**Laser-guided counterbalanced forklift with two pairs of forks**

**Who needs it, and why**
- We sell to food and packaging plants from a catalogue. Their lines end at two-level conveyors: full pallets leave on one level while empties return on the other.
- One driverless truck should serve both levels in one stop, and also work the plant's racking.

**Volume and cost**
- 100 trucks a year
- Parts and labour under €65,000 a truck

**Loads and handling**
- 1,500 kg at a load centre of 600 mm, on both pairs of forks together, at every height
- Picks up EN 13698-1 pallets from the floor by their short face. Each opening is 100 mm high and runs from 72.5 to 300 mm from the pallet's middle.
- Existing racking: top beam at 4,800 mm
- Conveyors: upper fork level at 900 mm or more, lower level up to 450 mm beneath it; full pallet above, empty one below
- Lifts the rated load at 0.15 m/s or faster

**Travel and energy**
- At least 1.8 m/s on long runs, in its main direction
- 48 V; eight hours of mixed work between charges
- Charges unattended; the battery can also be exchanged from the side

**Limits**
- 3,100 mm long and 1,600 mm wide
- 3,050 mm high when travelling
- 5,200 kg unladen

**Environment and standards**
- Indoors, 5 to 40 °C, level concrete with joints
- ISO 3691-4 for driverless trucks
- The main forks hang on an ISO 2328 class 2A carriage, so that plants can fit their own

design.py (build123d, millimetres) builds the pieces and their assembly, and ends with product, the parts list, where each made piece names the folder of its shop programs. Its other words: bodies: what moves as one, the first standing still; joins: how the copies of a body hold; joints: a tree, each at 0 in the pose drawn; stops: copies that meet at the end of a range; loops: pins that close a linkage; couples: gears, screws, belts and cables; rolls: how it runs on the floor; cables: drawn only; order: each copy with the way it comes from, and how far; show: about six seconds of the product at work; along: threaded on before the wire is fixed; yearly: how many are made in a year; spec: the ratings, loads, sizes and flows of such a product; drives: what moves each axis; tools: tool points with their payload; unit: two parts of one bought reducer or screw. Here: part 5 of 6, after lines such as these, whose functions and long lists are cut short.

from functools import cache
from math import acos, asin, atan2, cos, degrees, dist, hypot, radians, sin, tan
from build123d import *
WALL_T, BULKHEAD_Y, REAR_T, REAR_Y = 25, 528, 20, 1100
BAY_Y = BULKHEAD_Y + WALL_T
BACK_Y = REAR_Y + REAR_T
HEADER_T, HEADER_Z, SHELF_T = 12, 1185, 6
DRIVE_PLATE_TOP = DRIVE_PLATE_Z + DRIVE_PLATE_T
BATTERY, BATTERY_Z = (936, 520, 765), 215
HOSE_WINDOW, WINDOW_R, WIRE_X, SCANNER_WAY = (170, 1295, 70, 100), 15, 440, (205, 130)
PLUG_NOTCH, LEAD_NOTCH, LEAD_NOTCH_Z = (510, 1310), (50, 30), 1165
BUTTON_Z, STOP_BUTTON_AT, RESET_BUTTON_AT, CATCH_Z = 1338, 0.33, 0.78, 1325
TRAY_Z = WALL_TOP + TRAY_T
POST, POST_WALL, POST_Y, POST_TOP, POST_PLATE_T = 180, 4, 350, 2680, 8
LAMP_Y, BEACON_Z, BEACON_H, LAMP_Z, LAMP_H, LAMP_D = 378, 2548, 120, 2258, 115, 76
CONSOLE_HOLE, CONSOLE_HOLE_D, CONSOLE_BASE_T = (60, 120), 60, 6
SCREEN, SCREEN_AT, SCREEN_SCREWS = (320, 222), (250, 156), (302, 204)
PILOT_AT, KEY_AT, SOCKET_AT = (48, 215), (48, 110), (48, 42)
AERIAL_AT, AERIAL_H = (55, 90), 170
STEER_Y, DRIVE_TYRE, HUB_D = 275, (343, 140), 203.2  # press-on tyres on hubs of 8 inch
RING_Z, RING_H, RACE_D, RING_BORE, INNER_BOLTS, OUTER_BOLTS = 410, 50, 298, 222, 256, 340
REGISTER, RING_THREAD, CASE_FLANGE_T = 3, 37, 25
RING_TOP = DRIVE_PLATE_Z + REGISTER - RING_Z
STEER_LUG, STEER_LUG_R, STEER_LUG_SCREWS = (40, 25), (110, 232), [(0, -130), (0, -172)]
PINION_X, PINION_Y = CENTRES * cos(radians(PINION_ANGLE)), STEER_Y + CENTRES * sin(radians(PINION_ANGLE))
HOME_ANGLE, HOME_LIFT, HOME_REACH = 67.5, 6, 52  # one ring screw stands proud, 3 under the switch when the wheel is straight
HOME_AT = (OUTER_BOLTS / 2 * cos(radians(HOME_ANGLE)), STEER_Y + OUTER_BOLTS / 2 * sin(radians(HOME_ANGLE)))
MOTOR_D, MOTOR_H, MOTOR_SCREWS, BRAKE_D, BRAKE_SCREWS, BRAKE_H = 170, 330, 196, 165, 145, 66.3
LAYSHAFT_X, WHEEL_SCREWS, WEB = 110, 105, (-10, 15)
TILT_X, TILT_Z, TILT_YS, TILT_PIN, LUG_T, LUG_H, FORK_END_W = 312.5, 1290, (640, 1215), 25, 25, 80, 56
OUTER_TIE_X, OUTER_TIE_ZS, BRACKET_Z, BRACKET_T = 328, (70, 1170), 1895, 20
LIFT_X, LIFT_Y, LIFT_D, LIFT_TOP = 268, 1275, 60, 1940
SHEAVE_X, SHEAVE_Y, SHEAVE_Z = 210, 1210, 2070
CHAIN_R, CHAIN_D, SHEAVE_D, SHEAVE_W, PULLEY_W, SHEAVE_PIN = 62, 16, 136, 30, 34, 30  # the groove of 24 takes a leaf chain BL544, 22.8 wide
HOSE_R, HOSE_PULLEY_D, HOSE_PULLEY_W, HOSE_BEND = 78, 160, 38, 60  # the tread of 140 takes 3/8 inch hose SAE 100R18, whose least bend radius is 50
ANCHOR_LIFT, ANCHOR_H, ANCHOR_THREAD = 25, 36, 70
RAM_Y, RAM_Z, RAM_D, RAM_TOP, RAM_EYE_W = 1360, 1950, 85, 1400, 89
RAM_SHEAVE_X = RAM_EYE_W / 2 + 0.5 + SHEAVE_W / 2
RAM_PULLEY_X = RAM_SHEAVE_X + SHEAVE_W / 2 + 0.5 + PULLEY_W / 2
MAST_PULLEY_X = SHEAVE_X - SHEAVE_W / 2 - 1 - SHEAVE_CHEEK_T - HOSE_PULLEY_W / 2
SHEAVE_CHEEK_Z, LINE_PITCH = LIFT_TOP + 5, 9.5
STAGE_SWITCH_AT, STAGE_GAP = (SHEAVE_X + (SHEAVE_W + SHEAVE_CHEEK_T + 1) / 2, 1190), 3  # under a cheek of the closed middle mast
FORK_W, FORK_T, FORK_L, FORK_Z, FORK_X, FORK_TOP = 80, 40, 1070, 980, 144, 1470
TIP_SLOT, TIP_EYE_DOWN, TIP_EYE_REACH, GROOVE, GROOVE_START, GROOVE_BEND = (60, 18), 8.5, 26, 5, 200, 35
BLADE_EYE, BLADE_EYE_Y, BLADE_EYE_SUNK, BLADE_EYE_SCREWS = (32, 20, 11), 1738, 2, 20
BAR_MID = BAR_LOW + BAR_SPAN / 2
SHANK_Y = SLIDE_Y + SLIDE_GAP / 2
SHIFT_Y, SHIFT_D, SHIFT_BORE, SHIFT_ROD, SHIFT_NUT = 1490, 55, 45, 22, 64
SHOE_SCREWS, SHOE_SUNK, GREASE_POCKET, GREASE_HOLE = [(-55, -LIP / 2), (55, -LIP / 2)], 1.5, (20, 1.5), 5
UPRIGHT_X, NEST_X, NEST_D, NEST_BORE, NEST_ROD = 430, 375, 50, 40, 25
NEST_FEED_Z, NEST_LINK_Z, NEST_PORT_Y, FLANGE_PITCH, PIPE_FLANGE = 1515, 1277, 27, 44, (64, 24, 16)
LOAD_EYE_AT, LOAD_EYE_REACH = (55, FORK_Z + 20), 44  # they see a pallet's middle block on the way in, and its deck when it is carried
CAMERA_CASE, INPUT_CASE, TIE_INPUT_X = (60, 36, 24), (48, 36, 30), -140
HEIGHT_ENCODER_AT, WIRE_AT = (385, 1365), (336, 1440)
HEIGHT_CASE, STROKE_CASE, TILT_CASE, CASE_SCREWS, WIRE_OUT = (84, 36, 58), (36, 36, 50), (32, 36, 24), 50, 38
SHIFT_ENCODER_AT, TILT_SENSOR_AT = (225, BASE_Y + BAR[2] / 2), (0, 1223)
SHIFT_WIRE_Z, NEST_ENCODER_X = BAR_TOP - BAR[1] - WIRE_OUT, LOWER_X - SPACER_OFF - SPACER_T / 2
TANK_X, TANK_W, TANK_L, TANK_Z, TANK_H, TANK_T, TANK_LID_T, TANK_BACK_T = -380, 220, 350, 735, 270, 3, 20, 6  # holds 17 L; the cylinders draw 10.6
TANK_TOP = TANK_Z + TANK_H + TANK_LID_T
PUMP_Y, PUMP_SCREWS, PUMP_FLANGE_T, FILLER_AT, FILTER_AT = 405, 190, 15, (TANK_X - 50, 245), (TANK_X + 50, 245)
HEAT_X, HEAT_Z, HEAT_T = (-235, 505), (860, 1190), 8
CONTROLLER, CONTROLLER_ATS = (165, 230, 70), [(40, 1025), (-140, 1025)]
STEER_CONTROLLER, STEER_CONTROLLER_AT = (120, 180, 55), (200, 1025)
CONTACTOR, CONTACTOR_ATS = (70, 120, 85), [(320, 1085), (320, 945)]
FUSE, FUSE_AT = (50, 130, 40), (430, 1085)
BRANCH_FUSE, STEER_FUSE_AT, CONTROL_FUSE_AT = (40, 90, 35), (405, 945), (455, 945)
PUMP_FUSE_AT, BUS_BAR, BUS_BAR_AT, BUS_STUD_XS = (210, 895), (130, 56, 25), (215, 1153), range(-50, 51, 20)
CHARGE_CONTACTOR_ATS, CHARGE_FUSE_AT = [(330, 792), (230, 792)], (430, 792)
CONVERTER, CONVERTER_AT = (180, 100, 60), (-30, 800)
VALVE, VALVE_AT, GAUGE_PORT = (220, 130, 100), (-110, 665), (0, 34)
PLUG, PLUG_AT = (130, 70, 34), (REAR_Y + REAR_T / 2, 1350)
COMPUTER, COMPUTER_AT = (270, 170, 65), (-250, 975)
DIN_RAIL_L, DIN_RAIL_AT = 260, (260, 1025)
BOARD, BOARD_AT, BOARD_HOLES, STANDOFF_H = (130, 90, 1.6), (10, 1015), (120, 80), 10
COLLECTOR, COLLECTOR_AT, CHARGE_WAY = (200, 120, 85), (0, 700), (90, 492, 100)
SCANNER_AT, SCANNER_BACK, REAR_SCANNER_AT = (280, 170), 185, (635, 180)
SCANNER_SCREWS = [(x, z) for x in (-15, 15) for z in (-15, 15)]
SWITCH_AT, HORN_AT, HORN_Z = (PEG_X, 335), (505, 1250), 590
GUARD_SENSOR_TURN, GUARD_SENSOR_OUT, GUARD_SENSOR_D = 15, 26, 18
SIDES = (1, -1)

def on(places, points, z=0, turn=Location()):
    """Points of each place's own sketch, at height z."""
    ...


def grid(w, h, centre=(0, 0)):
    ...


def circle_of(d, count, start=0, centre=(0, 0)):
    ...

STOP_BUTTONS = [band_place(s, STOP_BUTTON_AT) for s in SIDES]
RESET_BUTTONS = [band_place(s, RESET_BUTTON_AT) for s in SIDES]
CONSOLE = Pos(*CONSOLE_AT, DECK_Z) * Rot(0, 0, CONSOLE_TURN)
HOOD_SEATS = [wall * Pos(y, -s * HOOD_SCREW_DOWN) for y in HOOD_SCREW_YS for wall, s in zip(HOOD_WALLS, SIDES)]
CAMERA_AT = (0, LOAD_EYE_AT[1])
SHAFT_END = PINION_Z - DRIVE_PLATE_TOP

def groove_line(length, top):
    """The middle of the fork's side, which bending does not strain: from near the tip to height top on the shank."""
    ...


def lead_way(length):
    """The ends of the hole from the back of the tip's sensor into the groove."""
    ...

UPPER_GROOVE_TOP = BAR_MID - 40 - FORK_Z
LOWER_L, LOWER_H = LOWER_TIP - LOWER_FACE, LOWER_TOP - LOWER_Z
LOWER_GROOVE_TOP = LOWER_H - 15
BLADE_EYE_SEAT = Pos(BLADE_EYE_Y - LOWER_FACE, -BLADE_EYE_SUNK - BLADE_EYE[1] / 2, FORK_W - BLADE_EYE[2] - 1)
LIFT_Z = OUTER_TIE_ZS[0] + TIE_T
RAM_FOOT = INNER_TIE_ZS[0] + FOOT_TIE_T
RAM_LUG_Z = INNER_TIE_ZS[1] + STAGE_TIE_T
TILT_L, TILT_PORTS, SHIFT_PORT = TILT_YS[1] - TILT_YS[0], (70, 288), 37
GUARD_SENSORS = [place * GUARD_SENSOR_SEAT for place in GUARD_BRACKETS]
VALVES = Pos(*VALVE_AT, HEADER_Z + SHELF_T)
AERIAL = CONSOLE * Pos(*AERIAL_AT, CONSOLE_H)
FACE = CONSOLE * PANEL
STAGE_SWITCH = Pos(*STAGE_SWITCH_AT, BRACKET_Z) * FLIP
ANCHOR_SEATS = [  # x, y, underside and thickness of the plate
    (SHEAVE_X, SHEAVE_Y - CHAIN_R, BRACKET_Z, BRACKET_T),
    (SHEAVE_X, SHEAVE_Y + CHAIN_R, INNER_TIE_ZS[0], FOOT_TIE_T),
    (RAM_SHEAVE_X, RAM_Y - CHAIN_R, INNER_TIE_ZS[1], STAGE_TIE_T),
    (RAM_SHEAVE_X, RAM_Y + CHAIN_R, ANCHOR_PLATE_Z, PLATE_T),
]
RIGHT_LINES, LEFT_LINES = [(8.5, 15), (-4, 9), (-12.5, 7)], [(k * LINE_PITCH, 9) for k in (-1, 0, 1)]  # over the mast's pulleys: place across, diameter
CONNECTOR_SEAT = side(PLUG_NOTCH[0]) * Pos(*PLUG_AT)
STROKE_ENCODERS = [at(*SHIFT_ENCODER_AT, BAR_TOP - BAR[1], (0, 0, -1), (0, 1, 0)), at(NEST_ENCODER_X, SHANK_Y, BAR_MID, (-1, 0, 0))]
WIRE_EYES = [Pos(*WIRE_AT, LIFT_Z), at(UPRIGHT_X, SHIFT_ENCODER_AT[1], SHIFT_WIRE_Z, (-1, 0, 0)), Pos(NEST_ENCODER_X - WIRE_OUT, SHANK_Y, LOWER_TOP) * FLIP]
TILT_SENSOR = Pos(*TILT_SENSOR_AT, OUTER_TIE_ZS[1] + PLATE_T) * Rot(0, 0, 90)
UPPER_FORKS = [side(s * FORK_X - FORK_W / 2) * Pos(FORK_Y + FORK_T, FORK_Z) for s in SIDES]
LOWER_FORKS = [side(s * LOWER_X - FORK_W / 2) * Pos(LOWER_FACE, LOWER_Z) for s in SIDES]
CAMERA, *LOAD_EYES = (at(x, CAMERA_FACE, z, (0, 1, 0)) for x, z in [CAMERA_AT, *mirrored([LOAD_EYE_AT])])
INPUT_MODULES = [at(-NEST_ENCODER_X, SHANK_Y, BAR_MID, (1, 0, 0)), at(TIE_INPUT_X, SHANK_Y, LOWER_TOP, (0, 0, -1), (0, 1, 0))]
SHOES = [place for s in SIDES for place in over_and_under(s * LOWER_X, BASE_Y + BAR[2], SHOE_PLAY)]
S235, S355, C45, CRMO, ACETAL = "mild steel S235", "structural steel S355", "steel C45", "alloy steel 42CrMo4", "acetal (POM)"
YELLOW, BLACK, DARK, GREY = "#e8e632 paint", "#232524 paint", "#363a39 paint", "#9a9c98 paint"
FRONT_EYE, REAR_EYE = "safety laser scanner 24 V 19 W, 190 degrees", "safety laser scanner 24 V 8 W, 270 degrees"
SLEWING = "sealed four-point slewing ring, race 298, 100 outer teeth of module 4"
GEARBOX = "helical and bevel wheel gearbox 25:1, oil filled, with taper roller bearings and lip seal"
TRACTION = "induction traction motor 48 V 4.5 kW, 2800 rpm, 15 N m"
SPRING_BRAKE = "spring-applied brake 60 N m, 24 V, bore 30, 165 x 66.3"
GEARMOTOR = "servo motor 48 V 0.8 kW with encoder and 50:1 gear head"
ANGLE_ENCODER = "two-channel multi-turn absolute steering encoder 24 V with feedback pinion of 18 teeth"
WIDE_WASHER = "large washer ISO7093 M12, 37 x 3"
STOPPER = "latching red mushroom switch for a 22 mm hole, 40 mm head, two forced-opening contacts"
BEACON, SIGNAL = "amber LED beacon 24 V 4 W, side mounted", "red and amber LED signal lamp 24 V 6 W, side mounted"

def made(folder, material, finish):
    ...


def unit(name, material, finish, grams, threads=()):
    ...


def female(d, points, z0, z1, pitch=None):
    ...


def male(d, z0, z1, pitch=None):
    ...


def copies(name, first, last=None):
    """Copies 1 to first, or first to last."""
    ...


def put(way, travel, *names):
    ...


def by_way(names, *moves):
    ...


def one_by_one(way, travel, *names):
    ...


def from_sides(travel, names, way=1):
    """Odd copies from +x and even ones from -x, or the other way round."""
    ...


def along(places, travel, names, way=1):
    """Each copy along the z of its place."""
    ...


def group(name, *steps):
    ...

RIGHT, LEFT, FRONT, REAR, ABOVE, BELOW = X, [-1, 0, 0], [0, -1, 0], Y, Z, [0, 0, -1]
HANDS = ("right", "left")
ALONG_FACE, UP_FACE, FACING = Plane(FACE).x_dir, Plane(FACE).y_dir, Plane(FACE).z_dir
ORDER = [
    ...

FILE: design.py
    group("shift frame", ["Back bar-1"],
          put(REAR, 30, *copies("Shank spacer", 4), *copies("Upright", 2)),
          put(FRONT, 30, "Back bar-2", "Shift lug-1"),
          put(REAR, 70, *copies("Cylinder seat", 2)),
          put(REAR, 30, *copies("Fork bar", 2)),
          put(FRONT, 30, *copies("Shift hook", 4)),
          *along(SHOES, 30, copies("Shift shoe", 4), -1),
          *along(on(SHOES, SHOE_SCREWS), 40, copies("Shoe screw", 8), -1),
          *along(SHOES, 20, copies("Grease nipple", 4)),
          *[step for name, travel in (("Shank guide", 140), ("Guide washer", 70), ("Guide screw", 90)) for step in (put(BELOW, travel, *copies(name, 4)), put(ABOVE, travel, *copies(name, 5, 8)))],
          put(LEFT, 30, "Stroke encoder-2", "Wire eye-2"),
          put(LEFT, 20, *copies("Sensor screw", 5, 6)),
          put(RIGHT, 30, "Input module-1"),
          put(RIGHT, 20, *copies("Sensor screw", 7, 8)),
          *[put(ABOVE, 700, f"Nest barrel-{k}", f"Nest rod-{k}") for k in (1, 2)],
          put(BELOW, 50, *copies("Nest barrel screw", 2)),
          group("link pipe", ["Link pipe-1"], put(BELOW, 20, *copies("Pipe flange", 2))),
          put(FRONT, 20, "@link pipe"),
          put(FRONT, 30, *copies("Flange screw", 4)),
          put(BELOW, 750, *copies("Lower fork", 2)),
          put(ABOVE, 30, "Fork tie-1", *copies("Fork pad", 2)),
          put(ABOVE, 80, *copies("Tie bolt", 4), *copies("Nest rod screw", 2)),
          put(BELOW, 20, "Wire eye-3", "Input module-2"),
          put(BELOW, 20, *copies("Sensor screw", 9, 10)),
          put(RIGHT, 20, *copies("Blade sensor", 2)),
          put(RIGHT, 20, *copies("Blade sensor screw", 4))),
    put(RIGHT, 1000, "@shift frame"),
    put(RIGHT, 50, "Shift screw-1"),
    *from_sides(420, copies("Upper fork", 2)),
    put(ABOVE, 45, *copies("Lock pin", 2)),
    put(REAR, 30, *copies("Load stop", 2), "Camera plate-1"),
    put(REAR, 50, *copies("Load stop screw", 4), *copies("Camera plate screw", 2), *copies("Load sensor", 2), "Pallet camera-1"),
    put(REAR, 20, *copies("Camera screw", 2)),
    put(REAR, 100, *copies("Tip sensor", 4)),
    # corner guards
    *from_sides(30, [*copies("Guard angle", 2)]),
    *from_sides(30, [*copies("Angle screw", 4)]),
    put(REAR, 30, *copies("Corner guard", 2)),
    put(FRONT, 30, *copies("Guard screw", 4)),
    put(REAR, 30, *copies("Guard bracket", 2)),
    put(REAR, 20, *copies("Bracket screw", 4)),
    *along(GUARD_SENSORS, 30, copies("Guard sensor", 2)),
    *along(GUARD_SENSORS, 30, copies("Guard sensor nut", 2), -1),
    *[put(REAR, 30, f"Rear scanner-{k}", f"Rear scanner head-{k}") for k in (1, 2)],
    put(FRONT, 40, *copies("Rear scanner screw", 8)),
    # deck, post and screen
    group("post", ["Post-1"], put(BELOW, 30, "Post foot-1"), put(ABOVE, 30, "Post cap-1"),
          put(ABOVE, 130, "Navigation laser-1"), put(ABOVE, 20, *copies("Laser screw", 3)),
          *[put((s, 0, 0), 30, *[f"{name}-{k}" for name in names]) for k, s in zip((1, 2), SIDES) for names in (("Beacon base", "Beacon lens"), ("Lamp base", "Amber lens", "Red lens"))],
          put(RIGHT, 20, *copies("Lamp screw", 2), *copies("Lamp screw", 5, 6)), put(LEFT, 20, *copies("Lamp screw", 3, 4), *copies("Lamp screw", 7, 8))),
    group("console", ["Console shell-1"], put(-FACING, 10, *copies("Screen nut", 4)), put(BELOW, 30, "Console back-1"), put(BELOW, 300, *copies("Console end", 2)), put(BELOW, 20, "Console base-1"),
          put(FACING, 50, "Pilot lamp-1", "Key switch-1", "Pendant socket-1"),
          *[by_way([name], FACING * -45, ALONG_FACE * 150 + UP_FACE * (SCREEN_AT[1] - spot[1]), FACING * 200) for name, spot in zip([*copies("Panel nut", 5, 7)], (PILOT_AT, KEY_AT, SOCKET_AT))],
          put(ABOVE, 20, "Aerial-1"),
          by_way(["Aerial nut-1"], (0, 0, -120), ALONG_FACE * (SCREEN_AT[0] - AERIAL_AT[1]), FACING * 200),
          put(FACING, 60, "Screen case-1", "Screen glass-1"), put(FACING, 20, *copies("Screen screw", 4))),
    group("deck", ["Deck-1"], *one_by_one(BELOW, 30, "Band-1", "Deck flange-1"), put(REAR, 20, "Catch nut-1"),
          *along(STOP_BUTTONS + RESET_BUTTONS, 50, [*copies("Stop button", 2), *copies("Reset button", 2)]),
          *along(STOP_BUTTONS + RESET_BUTTONS, 45, [*copies("Panel nut", 4)], -1),
          put(ABOVE, 30, "@post"), put(ABOVE, 30, *copies("Post screw", 4))),
    put(ABOVE, 150, "@deck"),
    put(REAR, 45, *copies("Deck screw", 4)),
    # electronics, battery and covers
    group("tray", ["Tray-1"], put(BELOW, 10, *copies("Tray nut", 6)), put(ABOVE, 30, *copies("Hood rail", 2), "Tray guard-1"),
          put(ABOVE, 30, "Computer-1", "Mounting rail-1", *copies("Standoff", 4)),
          put(ABOVE, 30, *copies("Computer screw", 4), *copies("Rail screw", 2), "Output board-1"),
          put(ABOVE, 20, *copies("Board screw", 4))),
    put(ABOVE, 200, "@tray"),
    put(ABOVE, 20, *copies("Tray screw", 4)),
    *one_by_one(ABOVE, 30, "Safety controller-1", "Radio-1", "Fuse block-1"),
    put(ABOVE, 30, "@console"),
    put(BELOW, 150, *copies("Console screw", 4), "Deck grommet-1"),
    put(ABOVE, 230, "Hood-1"),
    *along(HOOD_SEATS, 20, [*copies("Hood washer", 4)]),
    *along(HOOD_SEATS, 20, [*copies("Hood screw", 4)]),
    put(LEFT, 1150, "Hatch-1"),
    put(ABOVE, 20, *copies("Hatch screw", 4)),
    put(ABOVE, 60, *copies("Battery roller", 9)),
    put(FRONT, 40, "Battery stop-2"),
    put(FRONT, 50, *copies("Stop screw", 3, 4)),
    put(RIGHT, 1100, "Battery-1"),
    put(FRONT, 40, "Battery stop-1"),
    put(FRONT, 50, *copies("Stop screw", 2)),
    group("battery door", ["Battery door-1"], put(LEFT, 30, *copies("Door tongue", 2))),
    by_way(["@battery door"], (0, 0, 25), (100, 0, 0)),
    group("nose door", ["Nose door-1"], put(REAR, 30, "Door rib-1"), put(BELOW, 30, "Door baffle-1")),
    by_way(["@nose door"], (0, 0, 18), (0, -150, 0)),
    put(ABOVE, 200, *copies("Door screw", 4)),
    group("cover", ["Cover-1"], put(REAR, 30, *copies("Cover block", 4)), put(ABOVE, 20, *copies("Cover ledge", 2))),
    put(FRONT, 560, "@cover"),
    *one_by_one(FRONT, 30, "Cover catch-1", "Catch screw-1"),
]


def cable(d, *way, finish="black rubber", radius=0):
    """A cable round its corners: (x, y, z), or (x, y, z, radius). A body's name holds for the corners after it."""
    body, corners = "frame", []
    for item in way:
        if isinstance(item, str):
            body = item
        else:
            corners.append((body, Vector(*tuple(item)[:3]), (*item, radius or BEND * d)[3]))
    legs = [(b[1] - a[1]).normalized() for a, b in zip(corners, corners[1:])]
    points = [(*corners[0][:2], legs[0])]
    for (body, corner, r), a, b in zip(corners[1:], legs, legs[1:]):
        half = radians(a.get_angle(b)) / 2
        bend = [(corner - a * r * tan(half), a), (corner + (b - a).normalized() * r * (1 / cos(half) - 1), (a + b).normalized()), (corner + b * r * tan(half), b)] if half > 0.01 else [(corner, a)]
        points += [(body, *point) for point in bend if (point[0] - points[-1][1]).length > 1]
    points.append((*corners[-1][:2], legs[-1]))
    return {"d": d, "finish": finish, "through": [[body, [round(v, 1) for v in point], [round(v, 3) for v in way]] for body, point, way in points]}


def spot(place, x=0, y=0, z=0):
    return (place * Pos(x, y, z)).position


def over(x, y, z, r, body):
    """Up the back of a sheave or pulley, and down its front."""
    return body, (x, y - r, z + r, r), (x, y + r, z + r, r)


def chain(x, y, z, bodies, seats):
    (x0, y0, z0, t0), (x1, y1, z1, t1) = seats
    return cable(CHAIN_D, bodies[0], (x, y0, z0 + t0 + ANCHOR_LIFT + ANCHOR_H), *over(x, y, z, CHAIN_R, bodies[1]), bodies[2], (x, y1, z1 + t1 + ANCHOR_LIFT + ANCHOR_H), finish="blackened steel")


def up_the_mast(x, d, z):
    """Out of the rear wall at height z, over the pulley of the middle mast and down to the manifold."""
    r = HOSE_R + (d - CHAIN_D) / 2
    return (x, 1185, z), (x, 1185, 1450, 200), "outer mast", (x, SHEAVE_Y - r, 1780, 200), (x, SHEAVE_Y - r, BRACKET_Z - 45), (x, SHEAVE_Y - r, BRACKET_Z + 30), *over(x, SHEAVE_Y, SHEAVE_Z, r, "middle mast"), "inner mast", (x, SHEAVE_Y + r, MANIFOLD_TOP)


def to_carriage(x, d, z):
    """From the manifold over the pulley of the ram, and down to height z on the carriage."""
    r = CHAIN_R + (d - CHAIN_D) / 2
    return "inner mast", (x, RAM_Y - r, MANIFOLD_TOP), (x, RAM_Y - r, RAM_LUG_Z + 20), *over(x, RAM_Y, RAM_Z, r, "ram"), "carriage", (x, RAM_Y + r, z)


def stud(centre, size, x, z, high=12):
    return Vector(centre[0] + x, BULKHEAD_Y - HEAT_T - size[2] - high, centre[1] + z)


def terminals(centre, size):
    """U, V and W; plus; minus; the signal plug."""
    return [stud(centre, size, k * size[0] / 6, -size[1] / 4) for k in (-1, 0, 1)], *[stud(centre, size, s * size[0] / 4, size[1] / 4) for s in SIDES], stud(centre, size, 0, 0, 18)


def out(terminal, y):
    return terminal, (terminal.X, y, terminal.Z)


def into(terminal, y):
    return out(terminal, y)[::-1]


def link(d, a, b, y, finish="black rubber"):
    return cable(d, *out(a, y), *into(b, y), finish=finish)


def lane(x, row, y=440):
    """Through the bulkhead's window and up through the tray, in the lower or the upper row."""
    z, riser, top = ((1225, 905, 1425), (1255, 870, 1452))[row]
    return (x, y, z), (x, riser, z), (x, riser, top)


def to_rail(x, row, end_x=None, y=440):
    way = lane(x, row, y)
    return (*way, (x, RAIL_FACE, way[-1][2])) if end_x is None else (*way, (end_x, 935, way[-1][2]), (end_x, RAIL_FACE, way[-1][2]))


def to_computer(x, k):
    z = 1412 + 9 * k
    return *lane(x, 1)[:1], (x, 860, 1255), (x, 860, z + 20), (-150 - 40 * k, 860, z + 20), (-150 - 40 * k, COMPUTER_FACE, z + 20)


def to_board(x, riser):
    return (x, riser, BOARD_Z), (x, BOARD_AT[1] - BOARD[1] / 2, BOARD_Z)


def from_rear(s, x, z, k):
    """Up the rear wall, through it and over the tilt cylinder to the tray window."""
    return (s * x, BACK_Y + 18, z), (s * x, 1070, z), (s * x, 1020 - 12 * k, 1345)


def from_collector(step, z):
    x = CHARGE_WAY[0] + step
    return (x, COLLECTOR_AT[1] - 43, CHARGE_WAY[2]), (x, *CHARGE_WAY[1:]), (x, CHARGE_WAY[1], z)


def along_fork(fork, length, top):
    """From the tip's sensor through its hole, and along the groove to height top."""
    sensor, mouth = lead_way(length)
    corners = [(sensor, 0), (mouth, 10), *[((x, y, mouth.Z), r) for (x, y), r in zip(groove_line(length, top - 3)[1:], (300, GROOVE_BEND, 10))]]
    return [(*spot(fork, *corner), r) for corner, r in corners]

def out_of_fork(way, y, end):
    """Out of the groove's upper end, and along the carriage at y into a socket."""
    x, groove_y, z, _ = way[-1]
    return *way, (x + 22, groove_y, z), (x + 22, y, z), (end.X, y, end.Z), end


def blade_socket(fork, s):
    """Where the groove meets the front or the back of the blade's sensor."""
    return spot(fork, BLADE_EYE_SEAT.position.X + s * BLADE_EYE[0] / 2, -FORK_T / 2, FORK_W - GROOVE / 2)


def from_fuse(k, z, *end):
    """One of the fuse block's eight leads."""
    x, y = DIN_RAIL_AT[0] + 82, 996 + 6 * k
    return cable(4, (x, y, MODULE_TOP), (x, y, z), *[(end_x, y, end_z) for end_x, end_z in end], finish=RED)


def from_console(start, d, x, y):
    back = spot(FACE, *start, -45 - BEND * d - 1)
    return spot(FACE, *start, -45), back, spot(CONSOLE, CONSOLE_HOLE[0] + x, CONSOLE_HOLE[1] + y, 30), spot(CONSOLE, CONSOLE_HOLE[0] + x, CONSOLE_HOLE[1] + y, -90)


BEND, RED, ORANGE, GREY_CORD = 3.15, "#a02020 rubber", "#d06a18 rubber", "grey rubber"
MANIFOLD_TOP, RAIL_FACE, COMPUTER_FACE, BOARD_Z = RAM_FOOT + 35, DIN_RAIL_AT[1] - 50, COMPUTER_AT[1] - COMPUTER[1] / 2 + 17, TRAY_Z + STANDOFF_H + 6
VALVE_FRONT, VALVE_BACK, VALVE_TOP = VALVE_AT[1] - 48, VALVE_AT[1] + 48, HEADER_Z + SHELF_T + VALVE[2]
(DRIVE_UVW, DRIVE_PLUS, DRIVE_MINUS, DRIVE_PLUG), (PUMP_UVW, PUMP_PLUS, PUMP_MINUS, PUMP_PLUG) = (terminals(centre, CONTROLLER) for centre in CONTROLLER_ATS)
STEER_UVW, STEER_PLUS, STEER_MINUS, STEER_PLUG = terminals(STEER_CONTROLLER_AT, STEER_CONTROLLER)
(FUSE_IN, FUSE_OUT), (BETWEEN, UNSWITCHED), (SECOND_IN, SWITCHED), (STEER_FUSE_OUT, STEER_FUSE_IN), (CONTROL_FUSE_IN, CONTROL_FUSE_OUT) = (
    [stud(centre, size, 0, s * (size[1] / 4 - 5)) for s in SIDES] for centre, size in ((FUSE_AT, FUSE), *((spot, CONTACTOR) for spot in CONTACTOR_ATS), (STEER_FUSE_AT, BRANCH_FUSE), (CONTROL_FUSE_AT, BRANCH_FUSE)))
(CHARGE_FUSE_OUT, CHARGE_FUSE_IN), (CHARGE_OUT, CHARGE_IN), (RETURN_OUT, RETURN_IN) = (
    [stud(centre, size, 0, s * (size[1] / 4 - 5), 12 - HEAT_T) for s in SIDES] for centre, size in ((CHARGE_FUSE_AT, FUSE), *((spot, CONTACTOR) for spot in CHARGE_CONTACTOR_ATS)))
PUMP_FUSE_IN, PUMP_FUSE_OUT = (stud(PUMP_FUSE_AT, FUSE, s * (FUSE[1] / 4 - 5), 0) for s in SIDES)
BUS_PUMP, BUS_DRIVE, BUS_STEER, BUS_CONVERTER, BUS_CHARGE, BUS_BATTERY = (stud(BUS_BAR_AT, BUS_BAR, x, 0) for x in BUS_STUD_XS)
CONVERTER_MINUS, CONVERTER_ENABLE, CONVERTER_HOLD, CONVERTER_PLUS, CONVERTER_OUT = (stud(CONVERTER_AT, CONVERTER, x, 0, -HEAT_T) for x in (-72, -24, 8, 40, 72))
CELL_Y, CELL_Z = (BAY_Y + REAR_Y) / 2 - 114, BATTERY_Z + BATTERY[2] - 16
(SOCKET_PLUS, SOCKET_MINUS), (PLUG_PLUS, PLUG_MINUS) = ([spot(CONNECTOR_SEAT, end, z, PLUG[2] / 2) for z in (-15, 15)] for end in (-PLUG[0] / 2, PLUG[0] / 2 + 15))
(RAM_FEED_X, NEST_FEED_X, MAST_CABLE_X), NEST_PORT = (MAST_PULLEY_X + x for x, d in RIGHT_LINES), SHANK_Y - NEST_PORT_Y
FRAME_INPUTS, TIE_INPUTS = INPUT_MODULES
MODULE_TOP, BRAKE_TOP = TRAY_Z + 110, RING_Z + MOTOR_H + BRAKE_H
(SHIFT_CASE, NEST_CASE), CASE_SIDE = STROKE_ENCODERS, STROKE_CASE[0] / 2

# Rails
#   48 V, 350 A: battery, connector and 355 A fuse; through two main contactors in series to the traction controller (70 mm2).
#     Each thinner lead has a fuse at its source: pump 35 mm2 and 200 A; steering 10 mm2 and 63 A; converter and key switch 4 mm2 and 16 A.
#     Each return has a stud of its own on the minus bar. Both poles are insulated from the chassis.
#     The key switch feeds the controllers' key inputs, which precharge them before the contactors close, and the converter's enable input.
#     Key off, the computer holds the converter on until it has shut down; then nothing draws. The converter also cuts off under 42 V.
#     The charging collector (35 mm2, 200 A fuse) has a contactor in each pole, which the safety controller closes only at the charger;
#     it does not drive off until both mirror contacts show them open: on the road both shoes are dead.
#   24 V, 14.4 A of the converter's 20.8; the fuse block's eight ways, as load and fuse:
#     radio 0.2 and 1 A; safety controller with its sensors and those of the carriage 1.5 and 3 A; three scanners 1.5 and 3 A;
#     four contactor coils 2 and 3 A; brake 2.1 and 5 A; three valve coils at a time 2.7 and 5 A (these five each feed a terminal group
#     of the safety controller); output board with lamps and horn 1.1 and 3 A; computer with laser and screen 3.3 and 7.5 A.
#   3.3 V, 0.1 A: the regulator on the output board.
# Motors
#   traction: traction controller, three 35 mm2 leads in a free loop; one channel of its encoder on that controller's signal plug.
#   pump: pump controller, three 35 mm2 leads. Steering: steering controller, one 4 x 4 mm2 cable;
#     the motor's encoder, one channel of the steering encoder and the home switch on its signal plug.
# Stop circuit
#   Inputs of the safety controller, each by its own cable: both stop buttons, both reset buttons, key switch, door switch, stage switch, three scanners
#   (with the guard sensors, which look along the flanks), the traction and steering encoders, tilt sensor, pressure sensor, each contactor's mirror contact,
#   and the bus over the mast, with the draw-wire encoders of height, side shift and lower forks.
#   Its outputs hold each contactor, the brake (24 V, 2.1 A), the controllers' torque-off inputs and the valve coils' supply: when they open,
#   the motors lose power, the brake falls in and the seat valves shut.
# Limits that the safety controller keeps
#   2 m/s nose first: the brake gives 8.7 kN, 14 % of the laden weight, and stops the truck in 1.5 m.
#   0.5 m/s forks first, where the braked wheel unloads and grips with 3.2 kN (0.25 m); 0.3 m/s beyond 30 degrees of steering, or with the mast stages out.
#   The stages count as out unless the stage switch sees the middle mast down and the height encoder agrees; a snapped wire reads under
#   the lowest fork height, and stops the truck.
#   No lift with more than 1,500 kg on both pairs of forks together; no forward tilt with the mast stages out.
#   The lower forks hang 580 under the upper blades' top: no fork height under 700 until they are drawn up, and no letting them down under 700
#   (78 over the floor at full forward tilt). No drawing them up while a blade sensor sees a load.
# Computer
#   CAN to the three controllers, the output board and the safety controller, which passes on the mast's bus: the pallet camera, by which
#   the side shift centres the forks, and two input modules, for the load and upper tip sensors, and for the blade and lower tip sensors.
#   A tip sensor stops the approach. Ethernet and 24 V to laser, screen and radio; the pendant socket.
# Output board: beacons, signal lamps and horn on protected switches; each valve coil on a protected driver that holds its current, 0.9 A at most.
# Oil, 130 bar at full load, relief at 160: tank, pump, valve block, return filter (1/2 inch). One section feeds ram and mast cylinders
#   together (3/8 inch): the ram lifts the rated load at 102 bar and so moves first, the mast at 114. That section's own relief opens at 135,
#   so the mast raises 1,890 kg at most, less than tips the truck. Tilt, side shift and lower forks: 3/16 inch. Hoses are SAE 100R18.
#   The pump drives the lower forks down: at 40 mm/s and 20 C the return of 6 L/min backs up 38 bar, and the rod sides need about 90.
CABLES = [
    # leaf chains BL544: 67 kN breaking load against 10.7 kN; each is set by the two nuts of its anchors
    *[chain(s * SHEAVE_X, SHEAVE_Y, SHEAVE_Z, ("outer mast", "middle mast", "inner mast"), ANCHOR_SEATS[:2]) for s in SIDES],
    *[chain(s * RAM_SHEAVE_X, RAM_Y, RAM_Z, ("inner mast", "ram", "carriage"), ANCHOR_SEATS[2:]) for s in SIDES],
    # oil
    cable(20, (TANK_X, PUMP_Y - 105, TANK_TOP + 50), (TANK_X, PUMP_Y - 105, 1240, 80), (-70, PUMP_Y - 105, 1240, 80), (-70, VALVE_FRONT, 1240)),
    cable(20, (-35, VALVE_FRONT, 1240), (-35, FILTER_AT[1], 1240, 80), (*FILTER_AT, 1240, 80), (*FILTER_AT, TANK_TOP + 130)),
    *[cable(15, (x, VALVE_BACK, 1215), (x, 985, 1215), (s * 346, 985, 1240), (s * 346, 1185, 1240), (s * 346, 1185, 900), "outer mast", (s * LIFT_X, 1178, 420), (s * LIFT_X, 1178, LIFT_Z + 22), (s * LIFT_X, LIFT_Y - LIFT_D / 2 + 3, LIFT_Z + 22), radius=HOSE_BEND) for s, x in zip(SIDES, (-20, -200))],
    *[cable(9, (x, VALVE_AT[1] + y, VALVE_TOP), (x, VALVE_AT[1] + y, 1364), *[(s * TILT_X, v, 1364) for v in via], f"{hand} tilt barrel", (s * TILT_X, TILT_YS[0] + port, 1364), (s * TILT_X, TILT_YS[0] + port, TILT_Z + 40))
      for hand, s, x in zip(HANDS, SIDES, (-12, -208)) for y, via, port in zip((-38, 28), ([], [770]), TILT_PORTS)],
    cable(15, (-60, VALVE_BACK, 1265), (-60, 1025, 1265), (RAM_FEED_X, 1025, 1265), *up_the_mast(RAM_FEED_X, 15, 1265), radius=HOSE_BEND),
    cable(9, (-90, VALVE_BACK, 1280), (-90, 1055, 1284), (NEST_FEED_X, 1055, 1284), *up_the_mast(NEST_FEED_X, 9, 1284)),
    cable(12, "inner mast", (0, 1266, MANIFOLD_TOP), (0, 1266, 290), (0, RAM_Y - RAM_D / 2, 290), finish="steel"),
    *[cable(9, (x, VALVE_BACK, 1270), *up_the_mast(x, 9, 1270)) for x in (across_pulley - MAST_PULLEY_X for across_pulley, d in LEFT_LINES)],
    *[cable(9, *to_carriage(-RAM_PULLEY_X + k * 5, 9, 1300), (-RAM_PULLEY_X + k * 5, SHIFT_Y + k * 9, 1300), (-160, SHIFT_Y + k * 9, 1300), (-160, SHIFT_Y + k * 9, BAR_MID + SHIFT_PORT)) for k in SIDES],
    *[cable(9, *to_carriage(x, 9, 1470), (x, 1485, 1470), (x, 1485, 1560), (x, 1485, top, r), "shift frame", (port, 1487, top, r), (port, 1487, NEST_FEED_Z + 10), (port, NEST_PORT, NEST_FEED_Z + 10))
      for x, port, top, r in ((RAM_PULLEY_X - LINE_PITCH, NEST_X + 10, 1740, 140), (RAM_PULLEY_X, NEST_X - 10, 1728, 128))],
    cable(9, "shift frame", *[(s * NEST_X, y, NEST_FEED_Z - 10) for s, y in ((1, NEST_PORT), (1, NEST_PORT - 30), (-1, NEST_PORT - 30), (-1, NEST_PORT))]),
    # 48 V
    *[cable(17, (cell_x, CELL_Y, CELL_Z), (cell_x, CELL_Y, z), (x - 10, y, z), (x, 900, z - 20, 200), (x, REAR_Y - 25, LEAD_NOTCH_Z), (x, loop, LEAD_NOTCH_Z), (pole.X, loop, pole.Z), pole, finish=finish)
      for cell_x, x, y, z, loop, pole, finish in ((392, 546, CELL_Y + 10, 1050, 1255, PLUG_PLUS, RED), (280, 526, CELL_Y + 50, 1075, 1278, PLUG_MINUS, "black rubber"))],
    cable(17, SOCKET_PLUS, (SOCKET_PLUS.X, 980, SOCKET_PLUS.Z), (FUSE_AT[0], 720, 1240), (FUSE_AT[0], 405, 1240), *into(FUSE_IN, 405), finish=RED),
    cable(17, SOCKET_MINUS, (SOCKET_MINUS.X, 940, SOCKET_MINUS.Z), (470, 680, 1240), (470, 340, 1240), (BUS_BATTERY.X + 70, 340, BUS_BATTERY.Z), *into(BUS_BATTERY, 370)),
    link(17, BUS_DRIVE, DRIVE_MINUS, 335),
    link(17, FUSE_OUT, UNSWITCHED, 365, RED),
    link(17, BETWEEN, SECOND_IN, 330, RED),
    link(17, SWITCHED, DRIVE_PLUS, 360, RED),
    link(13, SWITCHED, PUMP_FUSE_IN, 378, RED),
    cable(13, *out(PUMP_FUSE_OUT, 395), (-30, 395, PUMP_FUSE_OUT.Z + 20), (-60, 385, PUMP_PLUS.Z - 60), *into(PUMP_PLUS, 385), finish=RED),
    cable(13, *out(BUS_PUMP, 345), (-60, 345, BUS_PUMP.Z), *into(PUMP_MINUS, 355)),
    link(13, SWITCHED, STEER_FUSE_IN, 378, RED),
    link(7, STEER_FUSE_OUT, STEER_PLUS, 395, RED),
    link(7, BUS_STEER, STEER_MINUS, 428),
    link(13, FUSE_OUT, CONTROL_FUSE_IN, 422, RED),
    link(5, CONTROL_FUSE_OUT, CONVERTER_PLUS, 419, RED),
    link(5, BUS_CONVERTER, CONVERTER_MINUS, 372),
    cable(5, *from_console((KEY_AT[0] + 5, KEY_AT[1]), 5, 0, 2), (490, 280, 1310), (490, 300, 1000), *into(CONTROL_FUSE_OUT, 400), finish=RED),
    cable(5, *from_console((KEY_AT[0] - 5, KEY_AT[1]), 5, -16, 4), (140, 240, 1310), (90, 320, 1100), *into(DRIVE_PLUG, 385), finish=RED),
    cable(4, *from_console((KEY_AT[0], KEY_AT[1] + 7), 4, -17, 13), (110, 285, 1290), (-35, 300, 1150), (CONVERTER_ENABLE.X, 420, 980), *into(CONVERTER_ENABLE, 420), finish=RED),
    cable(4, *out(CONVERTER_HOLD, 430), (-50, 430, 880), (-50, 430, 1170), *lane(60, 1, 430)[:2], (60, 870, 1420), (-310, 870, 1420), (-310, COMPUTER_FACE, 1420), finish=GREY_CORD),
    cable(13, *from_collector(-7, CHARGE_IN.Z), (CHARGE_WAY[0] - 7, 360, CHARGE_IN.Z), *into(CHARGE_IN, 360), finish=RED),
    link(13, CHARGE_OUT, CHARGE_FUSE_IN, 380, RED),
    link(13, CHARGE_FUSE_OUT, FUSE_OUT, 400, RED),
    cable(13, *from_collector(7, RETURN_IN.Z), (CHARGE_WAY[0] + 7, 385, RETURN_IN.Z), *into(RETURN_IN, 385)),
    link(13, RETURN_OUT, BUS_CHARGE, 345),
    # motors, brake and encoders
    *[cable(13, *out(phase, 370), (phase.X, 290, 1060), "steer", (k * 18, STEER_Y - 91, 1060, 60), (k * 18, STEER_Y - 91, RING_Z + MOTOR_H - 5), finish=ORANGE) for k, phase in zip((-1, 0, 1), DRIVE_UVW)],
    cable(6, *out(DRIVE_PLUG, 400), (100, 370, 1025), (100, 300, 960), "steer", (0, STEER_Y, 920), (0, STEER_Y, BRAKE_TOP + 32), finish=GREY_CORD),
    cable(5, "steer", (14, STEER_Y, BRAKE_TOP + 32), (14, STEER_Y, 905), "frame", (124, STEER_Y, 945), (190, STEER_Y, 1100), *to_rail(190, 0, y=STEER_Y), finish=GREY_CORD),
    cable(6, "steer", (0, STEER_Y - 55, BRAKE_TOP), (0, STEER_Y - 55, 900), "frame", (112, 250, 950), (160, 250, 1100), *to_rail(160, 0, y=250)),
    *[cable(13, *out(phase, PUMP_Y - 15), (phase.X, PUMP_Y - 15, z), (TANK_X + 102, PUMP_Y - 15, z), finish=ORANGE) for phase, z in zip(PUMP_UVW, (1225, 1248, 1271))],
    cable(12, *out(STEER_UVW[1], 410), (STEER_UVW[1].X, 410, 860), (-PINION_X, 410, 860), (-PINION_X, 320, 860), (-PINION_X, 320, DRIVE_PLATE_TOP + 235), (-PINION_X, PINION_Y - 58, DRIVE_PLATE_TOP + 235), finish=ORANGE),
    cable(6, *out(STEER_PLUG, PINION_Y), (140, PINION_Y, 1025), (140, PINION_Y, 890), (-PINION_X, PINION_Y, 890), (-PINION_X, PINION_Y, DRIVE_PLATE_TOP + 270), finish=GREY_CORD),
    cable(6, *out(STEER_PLUG, PINION_Y), (158, PINION_Y, 1025), (158, PINION_Y, 800), (PINION_X, PINION_Y, 700), (PINION_X, PINION_Y, DRIVE_PLATE_TOP + 75), finish=GREY_CORD),
    cable(5, (PINION_X, PINION_Y - 14, DRIVE_PLATE_TOP + 75), (PINION_X, PINION_Y - 14, 680), (212, 315, 780), *to_rail(212, 0, y=315), finish=GREY_CORD),
    cable(4, *out(STEER_PLUG, 432), (150, 432, 1025), (150, 432, 800), (*HOME_AT, 680), (*HOME_AT, DRIVE_PLATE_TOP + 14), finish=GREY_CORD),
    # 24 V and CAN
    cable(8, *out(CONVERTER_OUT, 390), (268, 300, 830), *to_rail(268, 0, DIN_RAIL_AT[0] + 82, 300), finish=RED),
    from_fuse(0, 1525, (DIN_RAIL_AT[0] + 35, 1525), (DIN_RAIL_AT[0] + 35, MODULE_TOP)),
    *[from_fuse(k, 1530, (250, 1530), (250, MODULE_TOP)) for k in range(1, 6)],
    from_fuse(6, 1540, (120, 1540), (120, BOARD_Z), (BOARD_AT[0] + BOARD[0] / 2, BOARD_Z)),
    from_fuse(7, 1546, (-90, 1546), (-90, 1440), (COMPUTER_AT[0] + 134, 1440)),
    cable(5, (180, 1000, MODULE_TOP), (180, 1000, 1530), (105, 1000, 1530), (105, 1000, BOARD_Z), (BOARD_AT[0] + BOARD[0] / 2, 1000, BOARD_Z), finish=RED),
    *[cable(5, (x, y, MODULE_TOP), (x, y, z), (-80, y, z), (-80, 990, low), (COMPUTER_AT[0] + 134, 990, low), finish=GREY_CORD) for x, y, z, low in ((200, 1040, 1530, 1445), (DIN_RAIL_AT[0] + 35, 1048, 1538, 1430))],
    cable(5, (COMPUTER_AT[0] + 134, BOARD_AT[1], BOARD_Z), (BOARD_AT[0] - BOARD[0] / 2, BOARD_AT[1], BOARD_Z), finish=GREY_CORD),
    cable(6, *out(DRIVE_PLUG, 412), (110, 412, 1040), (110, 412, 1255), *to_computer(110, 0), finish=GREY_CORD),
    *[link(6, DRIVE_PLUG, plug, 404, GREY_CORD) for plug in (PUMP_PLUG, STEER_PLUG)],
    cable(7, (240, RAIL_FACE, 1428), (240, 895, 1428), (240, 895, 1318), (240, 970, 1318), (MAST_CABLE_X, 970, 1318), *up_the_mast(MAST_CABLE_X, 7, 1318)),
    cable(7, *to_carriage(RAM_PULLEY_X + LINE_PITCH, 7, 1295), (RAM_PULLEY_X + LINE_PITCH, SHIFT_ENCODER_AT[1], 1295), spot(SHIFT_CASE, 0, -CASE_SIDE, 28)),
    cable(6, "carriage", spot(SHIFT_CASE, 0, CASE_SIDE, 18), (380, SHIFT_ENCODER_AT[1], 1305), (380, 1433, 1305), (380, 1433, HEIGHT_ENCODER_AT[1] - 18)),
    cable(4, "carriage", (390, 1433, HEIGHT_ENCODER_AT[1] + 18), (390, 1433, 1480), (390, 1433, 1690, 70), "shift frame", (475, SHANK_Y, 1690, 70), (475, SHANK_Y, BAR_MID + 8), (475, 1600, BAR_MID + 8), (80, 1600, BAR_MID + 8), (80, SHANK_Y, BAR_MID + 8), spot(NEST_CASE, 0, -8, STROKE_CASE[2])),
    cable(4, "shift frame", spot(NEST_CASE, 0, 8, STROKE_CASE[2]), spot(FRAME_INPUTS, 0, -8, INPUT_CASE[2])),
    cable(12, "shift frame", spot(FRAME_INPUTS, 0, INPUT_CASE[1] / 2, NEST_ENCODER_X + TIE_INPUT_X), "lower forks", spot(TIE_INPUTS, z=INPUT_CASE[2])),  # a coiled cord
    # fork sensors
    *[cable(4, "shift frame", spot(place, z=back), (place.position.X, SHANK_Y + y, CAMERA_AT[1]), (place.position.X, SHANK_Y + y, 1150), (TIE_INPUT_X, SHANK_Y + y, 1150), spot(FRAME_INPUTS, y, -INPUT_CASE[1] / 2, NEST_ENCODER_X + TIE_INPUT_X))
      for place, back, y in zip((CAMERA, *LOAD_EYES), (0, -LOAD_EYE_REACH, -LOAD_EYE_REACH), (0, -12, 12))],
    *[cable(3, "shift frame", *out_of_fork(along_fork(fork, FORK_L, UPPER_GROOVE_TOP), y, spot(FRAME_INPUTS, INPUT_CASE[0] / 2, rise, 15))) for fork, y, rise in zip(UPPER_FORKS, (1614, 1608), (6, -6))],
    *[cable(3, "lower forks", *along_fork(fork, LOWER_L, LOWER_GROOVE_TOP)[:3], blade_socket(fork, 1)) for fork in LOWER_FORKS],
    *[cable(3, "lower forks", blade_socket(fork, -1), *out_of_fork(along_fork(fork, LOWER_L, LOWER_GROOVE_TOP)[3:], 1600, spot(TIE_INPUTS, INPUT_CASE[0] / 2, s * 8, 18))) for fork, s in zip(LOWER_FORKS, SIDES)],
    # draw wires
    cable(1.5, "carriage", (HEIGHT_ENCODER_AT[0] - WIRE_OUT, WIRE_AT[1], HEIGHT_ENCODER_AT[1] - 18), "outer mast", spot(WIRE_EYES[0], z=14), finish="steel"),
    cable(1.5, "carriage", spot(SHIFT_CASE, 0, CASE_SIDE, WIRE_OUT), "shift frame", spot(WIRE_EYES[1], z=14), finish="steel"),
    cable(1.5, "shift frame", spot(NEST_CASE, 0, -CASE_SIDE, WIRE_OUT), "lower forks", spot(WIRE_EYES[2], z=14), finish="steel"),
    # stop circuit
    *[cable(5, (x + s * 34, y, z + 30), (280, y, z + 30), (280, riser, z + 110), (280, riser, 1190), *lane(lane_x, 1, riser)[:2], (lane_x, 870, top), (end_x, 935, top), (end_x, RAIL_FACE, top))
      for (x, z), s, y, riser, lane_x, top, end_x in zip(CHARGE_CONTACTOR_ATS, (-1, 1), (480, 470), (415, 405), (273, 242), (1440, 1462), (228, 242))],
    *[cable(5, (x + 34, y, z + 30), (x + 54, y, z + 30), (x + 54, y, 1195), (lane_x, y, 1195), *to_rail(lane_x, 0, y=y + 20)) for (x, z), lane_x, y in zip(CONTACTOR_ATS, (258, 222), (470, 480))],
    cable(5, *out(DRIVE_PLUG, 408), (120, 385, 1015), (120, 385, 1130), *to_rail(168, 0, y=385)),
    cable(4, "outer mast", spot(TILT_SENSOR, z=TILT_CASE[2]), (*TILT_SENSOR_AT, 1245), (192, TILT_SENSOR_AT[1], 1245), "frame", (192, 1160, 1298), (192, 1050, 1298), (174, 1000, 1335), (174, 912, 1335), (174, 912, 1412), (174, RAIL_FACE, 1412), finish=GREY_CORD),
    cable(5, "outer mast", spot(STAGE_SWITCH, z=14), (*STAGE_SWITCH_AT, 1780, 200), "frame", (192, 1185, 1450, 200), (192, 1185, 1312), (192, 990, 1305), (192, 945, 1305), (192, 912, 1365), (192, 912, 1412), (192, RAIL_FACE, 1412), finish=GREY_CORD),
    cable(4, *[spot(VALVES, *GAUGE_PORT, VALVE[2] + z) for z in (42, 62)], (228, 800, 1353), (228, 912, 1353), (228, 912, 1412), (228, RAIL_FACE, 1412), finish=GREY_CORD),
    *[cable(6, spot(place, z=-45), spot(place, z=-85), (x, 240 + 14 * k, BUTTON_Z), *to_rail(x, 1)) for k, (place, x) in enumerate(zip(STOP_BUTTONS + RESET_BUTTONS, (250, 170, 260, 160)))],
    cable(7, (SCANNER_AT[0] - 55, SCANNER_WAY[1], 240), (SCANNER_WAY[0] - 4, SCANNER_WAY[1], 240), *to_rail(SCANNER_WAY[0] - 4, 0, y=SCANNER_WAY[1])),
    *[cable(6, (s * (REAR_SCANNER_AT[0] - 40), 1425, 215), (s * 560, 1425, 215), (s * 560, 1425, 345), (s * 500, 1380, 345), (s * (WIRE_X - 6), BACK_Y + 18, 440), *from_rear(s, WIRE_X - 6, TILT_Z - 5, k), (x, 1020 - 12 * k, 1345), (x, 912, 1345), (x, 912, 1412), (x, RAIL_FACE, 1412)) for k, (s, x) in enumerate(zip(SIDES, (235, 180)))],
    *[cable(4, spot(place, z=-20), spot(place, z=-48), (s * 576, 1440, 175), (s * (REAR_SCANNER_AT[0] - 40), 1440, 175)) for s, place in zip(SIDES, GUARD_SENSORS)],
    cable(5, (SWITCH_AT[0], BACK_Y + 14, SWITCH_AT[1]), (SWITCH_AT[0], BACK_Y + 40, SWITCH_AT[1]), (WIRE_X + 6, BACK_Y + 18, 500), *from_rear(1, WIRE_X + 6, TILT_Z - 5, 2), (246, 996, 1345), (246, 912, 1345), (246, 912, 1412), (246, RAIL_FACE, 1412)),
    # post and screen
    cable(8, (0, POST_Y, POST_TOP - 110), (0, POST_Y, 1310), (120, POST_Y + 20, 1310), *to_computer(120, 1), finish=GREY_CORD),
    *[cable(5, (s * POST / 2, LAMP_Y, z + 50), (s * reach, LAMP_Y, z + 50), (s * reach, LAMP_Y, 1600), (s * (reach - 30), LAMP_Y, 1450), (s * (reach - 30), LAMP_Y, 1300), (x, 450, 1255), (x, 905, 1255), *to_board(x, 905)) for s, z, reach, x in ((1, BEACON_Z, 68, 42), (1, LAMP_Z, 56, 32), (-1, LAMP_Z, 56, 22), (-1, BEACON_Z, 68, 12))],
    cable(5, (HORN_AT[0] - 22, HORN_AT[1], HORN_Z + 16), (WIRE_X, HORN_AT[1], HORN_Z + 16), (WIRE_X, BACK_Y + 30, HORN_Z + 60), *from_rear(1, WIRE_X, TILT_Z + 6, 3), (52, 984, 1345), (52, 905, 1345), *to_board(52, 905)),
    cable(9, (-56, VALVE_AT[1] + 36, VALVE_TOP), (-56, VALVE_AT[1] + 36, 1335), (-20, 900, 1350), *to_board(-20, 900)),
    cable(7, *from_console(SCREEN_AT, 7, 0, 16), *to_computer(130, 2), finish=GREY_CORD),
    cable(5, *from_console(SOCKET_AT, 5, 10, -12), *to_computer(140, 3), finish=GREY_CORD),
    cable(5, *from_console(KEY_AT, 5, 14, 2), *to_rail(215, 1)),
    cable(4, *from_console(PILOT_AT, 4, -4, -14), *to_rail(200, 1)),
    cable(4, spot(AERIAL, z=-14), spot(AERIAL, z=-200), *[spot(CONSOLE, CONSOLE_HOLE[0] - 14, CONSOLE_HOLE[1] - 8, z) for z in (30, -90)], *lane(232, 1)[:2], (232, 870, 1464), *[(DIN_RAIL_AT[0] + 35, y, 1464) for y in (935, RAIL_FACE)]),
]

NIPPLE = unit("grease nipple M6, DIN 71412 A, straight", "steel", "zinc steel", 3.1, male(6, 0, -5.5))

product = {
    "name": "Counterbalanced forklift AGV with two pairs of forks",
    "yearly": 100,
    "pieces": {
        "Bulkhead": made("bulkhead", S355, YELLOW),
        "Rear wall": made("rear_wall", S355, YELLOW),
        "Door side": made("door_side", S355, YELLOW),
        "Closed side": made("closed_side", S355, YELLOW),
        "Battery floor": made("battery_floor", S355, YELLOW),
        "Roller rack": made("roller_rack", S355, YELLOW),
        "Header": made("header", S355, YELLOW),
        "Shelf": made("shelf", S355, YELLOW),
        "Tray beam": made("tray_beam", S235, YELLOW),
        "Rating plate": made("rating_plate", "aluminium 5052-H32", "aluminium"),
        "Battery guide": made("battery_guide", S235, YELLOW),
        "Drive plate": made("drive_plate", S355, YELLOW),
        "Steering stop": made("steering_stop", S355, YELLOW),
        "Wheel cheek": made("wheel_cheek", S355, YELLOW),
        "Tilt anchor": made("tilt_anchor", S355, YELLOW),
        "Horn bracket": made("horn_bracket", S355, YELLOW),
        "Nose corner": made("nose_corner", S235, YELLOW),
        "Nose door": made("nose_door", S235, YELLOW),
        "Door rib": made("door_rib", S235, YELLOW),
        "Door baffle": made("door_baffle", S235, BLACK),
        "Door screw": {"bought": "ISO4762 M10x25"},
        "Door pin": {"bought": "ISO2338 10x35"},
        "Battery door": made("battery_door", S355, YELLOW),
        "Door tongue": made("door_tongue", S355, YELLOW),
        "Door peg": {"bought": "ISO2338 10x30"},
        "Battery stop": made("battery_stop", S235, BLACK),
        "Stop screw": {"bought": "ISO4762 M10x40"},
        "Battery roller": unit("heavy conveyor roller 40 x 472, spindle 12", "steel", "zinc steel", 2100),
        "Battery": unit("lead traction battery 48 V 775 Ah in steel tray", "steel", "#30363a paint", 1156000),
        "Ballast plate": made("ballast_plate", S235, BLACK),
        "Inner ballast plate": made("inner_ballast_plate", S235, BLACK),
        "Short ballast plate": made("short_ballast_plate", S235, BLACK),
        "Ballast rod": {"bought": "ROD M20x550"},
        "Ballast nut": {"bought": "ISO4032 M20"},
        "Door side hanger": made("door_side_hanger", S235, YELLOW),
        "Closed side hanger": made("closed_side_hanger", S235, YELLOW),
        "Hanger screw": {"bought": "ISO10642 M10x30"},
        "Foot": made("foot", S235, BLACK),
        "Foot screw": {"bought": "ISO4762 M12x35"},
        "Scanner bracket": made("scanner_bracket", S235, YELLOW),
        "Front scanner": unit(FRONT_EYE, "aluminium", YELLOW, 1800, female(6, SCANNER_SCREWS, 0, 14)),
        "Front scanner head": unit(FRONT_EYE, "PC", "black plastic", 400),
        "Front scanner screw": {"bought": "ISO4762 M6x20"},
        "Corner guard": made("corner_guard", S235, BLACK),
        "Guard angle": made("guard_angle", S235, BLACK),
        "Angle screw": {"bought": "ISO4762 M8x20", "finish": "blackened steel"},
        "Guard screw": {"bought": "ISO4762 M8x20", "finish": "blackened steel"},
        "Rear scanner": unit(REAR_EYE, "aluminium", "black plastic", 600, female(6, SCANNER_SCREWS, 0, 14)),
        "Rear scanner head": unit(REAR_EYE, "PC", "black plastic", 150),
        "Rear scanner screw": {"bought": "ISO4762 M6x30", "finish": "blackened steel"},
        "Guard bracket": made("guard_bracket", S235, BLACK),
        "Bracket screw": {"bought": "ISO4762 M6x16", "finish": "blackened steel"},
        "Guard sensor": unit("ultrasonic safety sensor 24 V, two channels, range 2.5 m, lobe of 35 degrees, stem M18 x 1", "PBT", "white plastic", 60, male(GUARD_SENSOR_D, 0, -20, 1)),
        "Guard sensor nut": unit("panel nut M18 x 1", "brass", "chrome", 12, female(GUARD_SENSOR_D, [(0, 0)], 0, -6, 1)),
        "Hose guard": unit("edge guard ring 70 x 100 for a wall of 20", "rubber", "black rubber", 25),
        "Tray guard": unit("edge guard ring 380 x 70 for a wall of 3", "rubber", "black rubber", 30),
        "Window guard": unit("edge guard ring 180 x 60 for a wall of 25", "rubber", "black rubber", 35),
        "Power guard": unit("edge guard ring 100 x 60 for a wall of 25", "rubber", "black rubber", 25),
        "Plate grommet": unit("grommet sleeve 39 x 44 for a wall of 50", "rubber", "black rubber", 24),
        "Bulkhead grommet": unit("grommet sleeve 39 x 44 for a wall of 25", "rubber", "black rubber", 14),
        "Deck grommet": unit("grommet 55 x 60 for a wall of 14", "rubber", "black rubber", 13),
        "Grommet": unit("grommet 25 x 30 for a wall of 20", "rubber", "black rubber", 8),
        "Horn": unit("reversing sounder 24 V 5 W", "ABS", "white plastic", 350, female(6, grid(0, 40), 0, 14)),
        "Horn screw": {"bought": "ISO4762 M6x20"},
        "Load hub": made("load_hub", C45, BLACK),
        "Load tyre": unit("press-on NDI polyurethane tyre 305 x 140 x 203.2 on steel band, 3,400 kg at 7 km/h", "polyurethane", "#26231f rubber", 11600),
        "Wheel bearing inner": unit("ball bearing 6310-2RS, 50 x 110 x 27", "steel", "steel", 380),
        "Wheel bearing outer": unit("ball bearing 6310-2RS, 50 x 110 x 27", "steel", "steel", 700),
        "Bearing spacer": made("bearing_spacer", S355, "blackened steel"),
        "Wheel spacer": made("wheel_spacer", S355, "blackened steel"),
        "Load axle": made("load_axle", CRMO, "blackened steel"),
        "Axle washer": unit("large washer 17.5 x 56 x 5, hardened", "steel", "zinc steel", 87),
        "Axle screw": {"bought": "ISO4017 M16x40"},
        "Slewing ring inner": unit(SLEWING, "steel", "steel", 12500, female(16, circle_of(INNER_BOLTS, 8, 22.5), RING_TOP, RING_TOP - RING_THREAD)),
        "Slewing ring gear": unit(SLEWING, "steel", "steel", 19500),
        "Inner ring screw": {"bought": "ISO4762 M16x80"},
        "Outer ring screw": {"bought": "ISO4762 M16x55"},
        "Home spacer": unit("hardened spacer ring 17 x 25 x 6", "steel", "steel", 12),
        "Home screw": {"bought": "ISO4762 M16x60"},
        "Gear case": unit(GEARBOX, "cast iron", "#4a5560 paint", 42000, female(16, circle_of(OUTER_BOLTS, 8, 22.5), RING_Z, RING_Z - 24) + female(8, circle_of(MOTOR_SCREWS, 4, 45), RING_Z, RING_Z - 18) + female(12, STEER_LUG_SCREWS, RING_Z - CASE_FLANGE_T, RING_Z)),
        "Steering lug": made("steering_lug", S355, BLACK),
        "Lug screw": {"bought": "ISO4762 M12x45"},
        "Gearbox input": unit(GEARBOX, "steel", "steel", 400),
        "Gearbox layshaft": unit(GEARBOX, "steel", "steel", 5500),
        "Gearbox output": unit(GEARBOX, "steel", "steel", 9000, female(12, circle_of(WHEEL_SCREWS, 6), WEB[1], WEB[1] + 23)),
        "Drive hub": made("drive_hub", "ductile iron", BLACK),

        "Drive tyre": unit("press-on polyurethane tyre 343 x 140 x 203.2 on steel band", "polyurethane", "#26231f rubber", 14000),
        "Wheel screw": {"bought": "ISO4762 M12x45"},
        "Traction stator": unit(TRACTION, "steel", "#30343a paint", 28000, female(8, circle_of(BRAKE_SCREWS, 3, 90), MOTOR_H, MOTOR_H - 18)),
        "Traction rotor": unit(TRACTION, "steel", "steel", 13000),
        "Motor screw": {"bought": "ISO4762 M8x25"},
        "Brake body": unit(SPRING_BRAKE, "steel", "blackened steel", 6300, female(4, grid(70, 0), BRAKE_H, BRAKE_H - 10)),
        "Brake disc": unit(SPRING_BRAKE, "steel", "steel", 700),
        "Brake screw": {"bought": "ISO4762 M8x80"},
        "Motor encoder": unit("two-channel magnetic shaft encoder 24 V", "aluminium", "aluminium", 180),
        "Encoder screw": {"bought": "ISO4762 M4x10"},
        "Steering motor": unit(GEARMOTOR, "steel", "#30343a paint", 8500),
        "Steering shaft": unit(GEARMOTOR, "steel", "steel", 500, female(12, [(0, 0)], SHAFT_END + 0.5, SHAFT_END + 26)),
        "Steering pinion": made("steering_pinion", "case-hardening steel 16MnCr5", "steel"),
        "Pinion key": unit("parallel key DIN 6885 A 8 x 7 x 36", "steel", "steel", 15),
        "Pinion washer": unit(WIDE_WASHER, "steel", "zinc steel", 22),
        "Pinion screw": {"bought": "ISO4017 M12x25"},
        "Steering encoder": unit(ANGLE_ENCODER, "aluminium", "aluminium", 900),
        "Encoder pinion": unit(ANGLE_ENCODER, "acetal", "white plastic", 130),
        "Steering screw": {"bought": "ISO4762 M8x30"},
        "Steering dowel": {"bought": "ISO2338 8x30"},
        "Home switch": unit("inductive proximity switch M18 with lock nut, range 5 mm, 24 V", "brass", "chrome", 70, male(18, 0, -HOME_REACH, 1)),
        "Band": made("band", S235, YELLOW),
        "Deck": made("deck", S235, YELLOW),
        "Deck flange": made("deck_flange", S235, YELLOW),
        "Deck screw": {"bought": "ISO4017 M10x35"},
        "Stop button": unit(STOPPER, "PA6", "red plastic", 56, male(22, 0, -14, 1.5)),
        "Reset button": unit("lit reset push button 22 mm, 24 V, 1 NO", "PA6", "#d9821e plastic", 45, male(22, 0, -14, 1.5)),
        "Pilot lamp": unit("pilot lamp 22 mm, 24 V", "PA6", "white plastic", 25, male(22, 0, -14, 1.5)),
        "Key switch": unit("key switch 22 mm, two poles, 60 V 6 A", "zinc", "chrome", 70, male(22, 0, -14, 1.5)),
        "Pendant socket": unit("socket with flap for the joystick pendant, 22 mm", "PA6", "light grey plastic", 60, male(22, 0, -14, 1.5)),
        "Panel nut": unit("panel nut M22 x 1.5", "PA6", "grey plastic", 4, female(22, [(0, 0)], 0, -6, 1.5)),
        "Cover": made("cover", "ABS", "#2e302e plastic"),
        "Cover ledge": made("cover_ledge", "ABS", "#2e302e plastic"),
        "Cover block": made("cover_block", "ABS", "black plastic"),
        "Cover pin": {"bought": "ISO2338 10x45"},
        "Cover catch": made("cover_catch", S235, BLACK),
        "Catch nut": {"bought": "ISO4032 M6", "finish": "steel"},
        "Catch screw": {"bought": "ISO7380 M6x16", "finish": "blackened steel"},
        "Tray": made("tray", S235, GREY),
        "Hood rail": made("hood_rail", S235, GREY),
        "Tray nut": {"bought": "CLINCH M5"},
        "Tray screw": {"bought": "ISO7380 M6x12"},
        "Hatch": made("hatch", S235, GREY),
        "Hatch screw": {"bought": "ISO7380 M6x12"},
        "Hood": made("hood", "ABS", "#3a3c3c plastic"),
        "Hood washer": unit("mudguard washer 6.4 x 18 x 1.6", "steel", "blackened steel", 3),
        "Hood screw": {"bought": "ISO7380 M6x12"},
        "Post": made("post", S235, DARK),
        "Post foot": made("post_foot", S235, DARK),
        "Post cap": made("post_cap", S235, DARK),
        "Post screw": {"bought": "ISO4017 M8x16"},
        "Navigation laser": unit("rotating navigation laser scanner 24 V 20 W", "aluminium", "#44484e paint", 2400),
        "Laser screw": {"bought": "ISO4762 M6x12"},
        "Beacon base": unit(BEACON, "PC", "black plastic", 90),
        "Beacon lens": unit(BEACON, "PC", "#e0a018 plastic", 160),
        "Lamp base": unit(SIGNAL, "PC", "black plastic", 150),
        "Amber lens": unit(SIGNAL, "PC", "#e0a018 plastic", 140),
        "Red lens": unit(SIGNAL, "PC", "#a8203c plastic", 140),
        "Lamp screw": {"bought": "ISO7380 M4x10"},
        "Console shell": made("console_shell", "steel DC01", BLACK),
        "Console back": made("console_back", "steel DC01", BLACK),
        "Console end": made("console_end", "steel DC01", BLACK),
        "Console base": made("console_base", S235, BLACK),
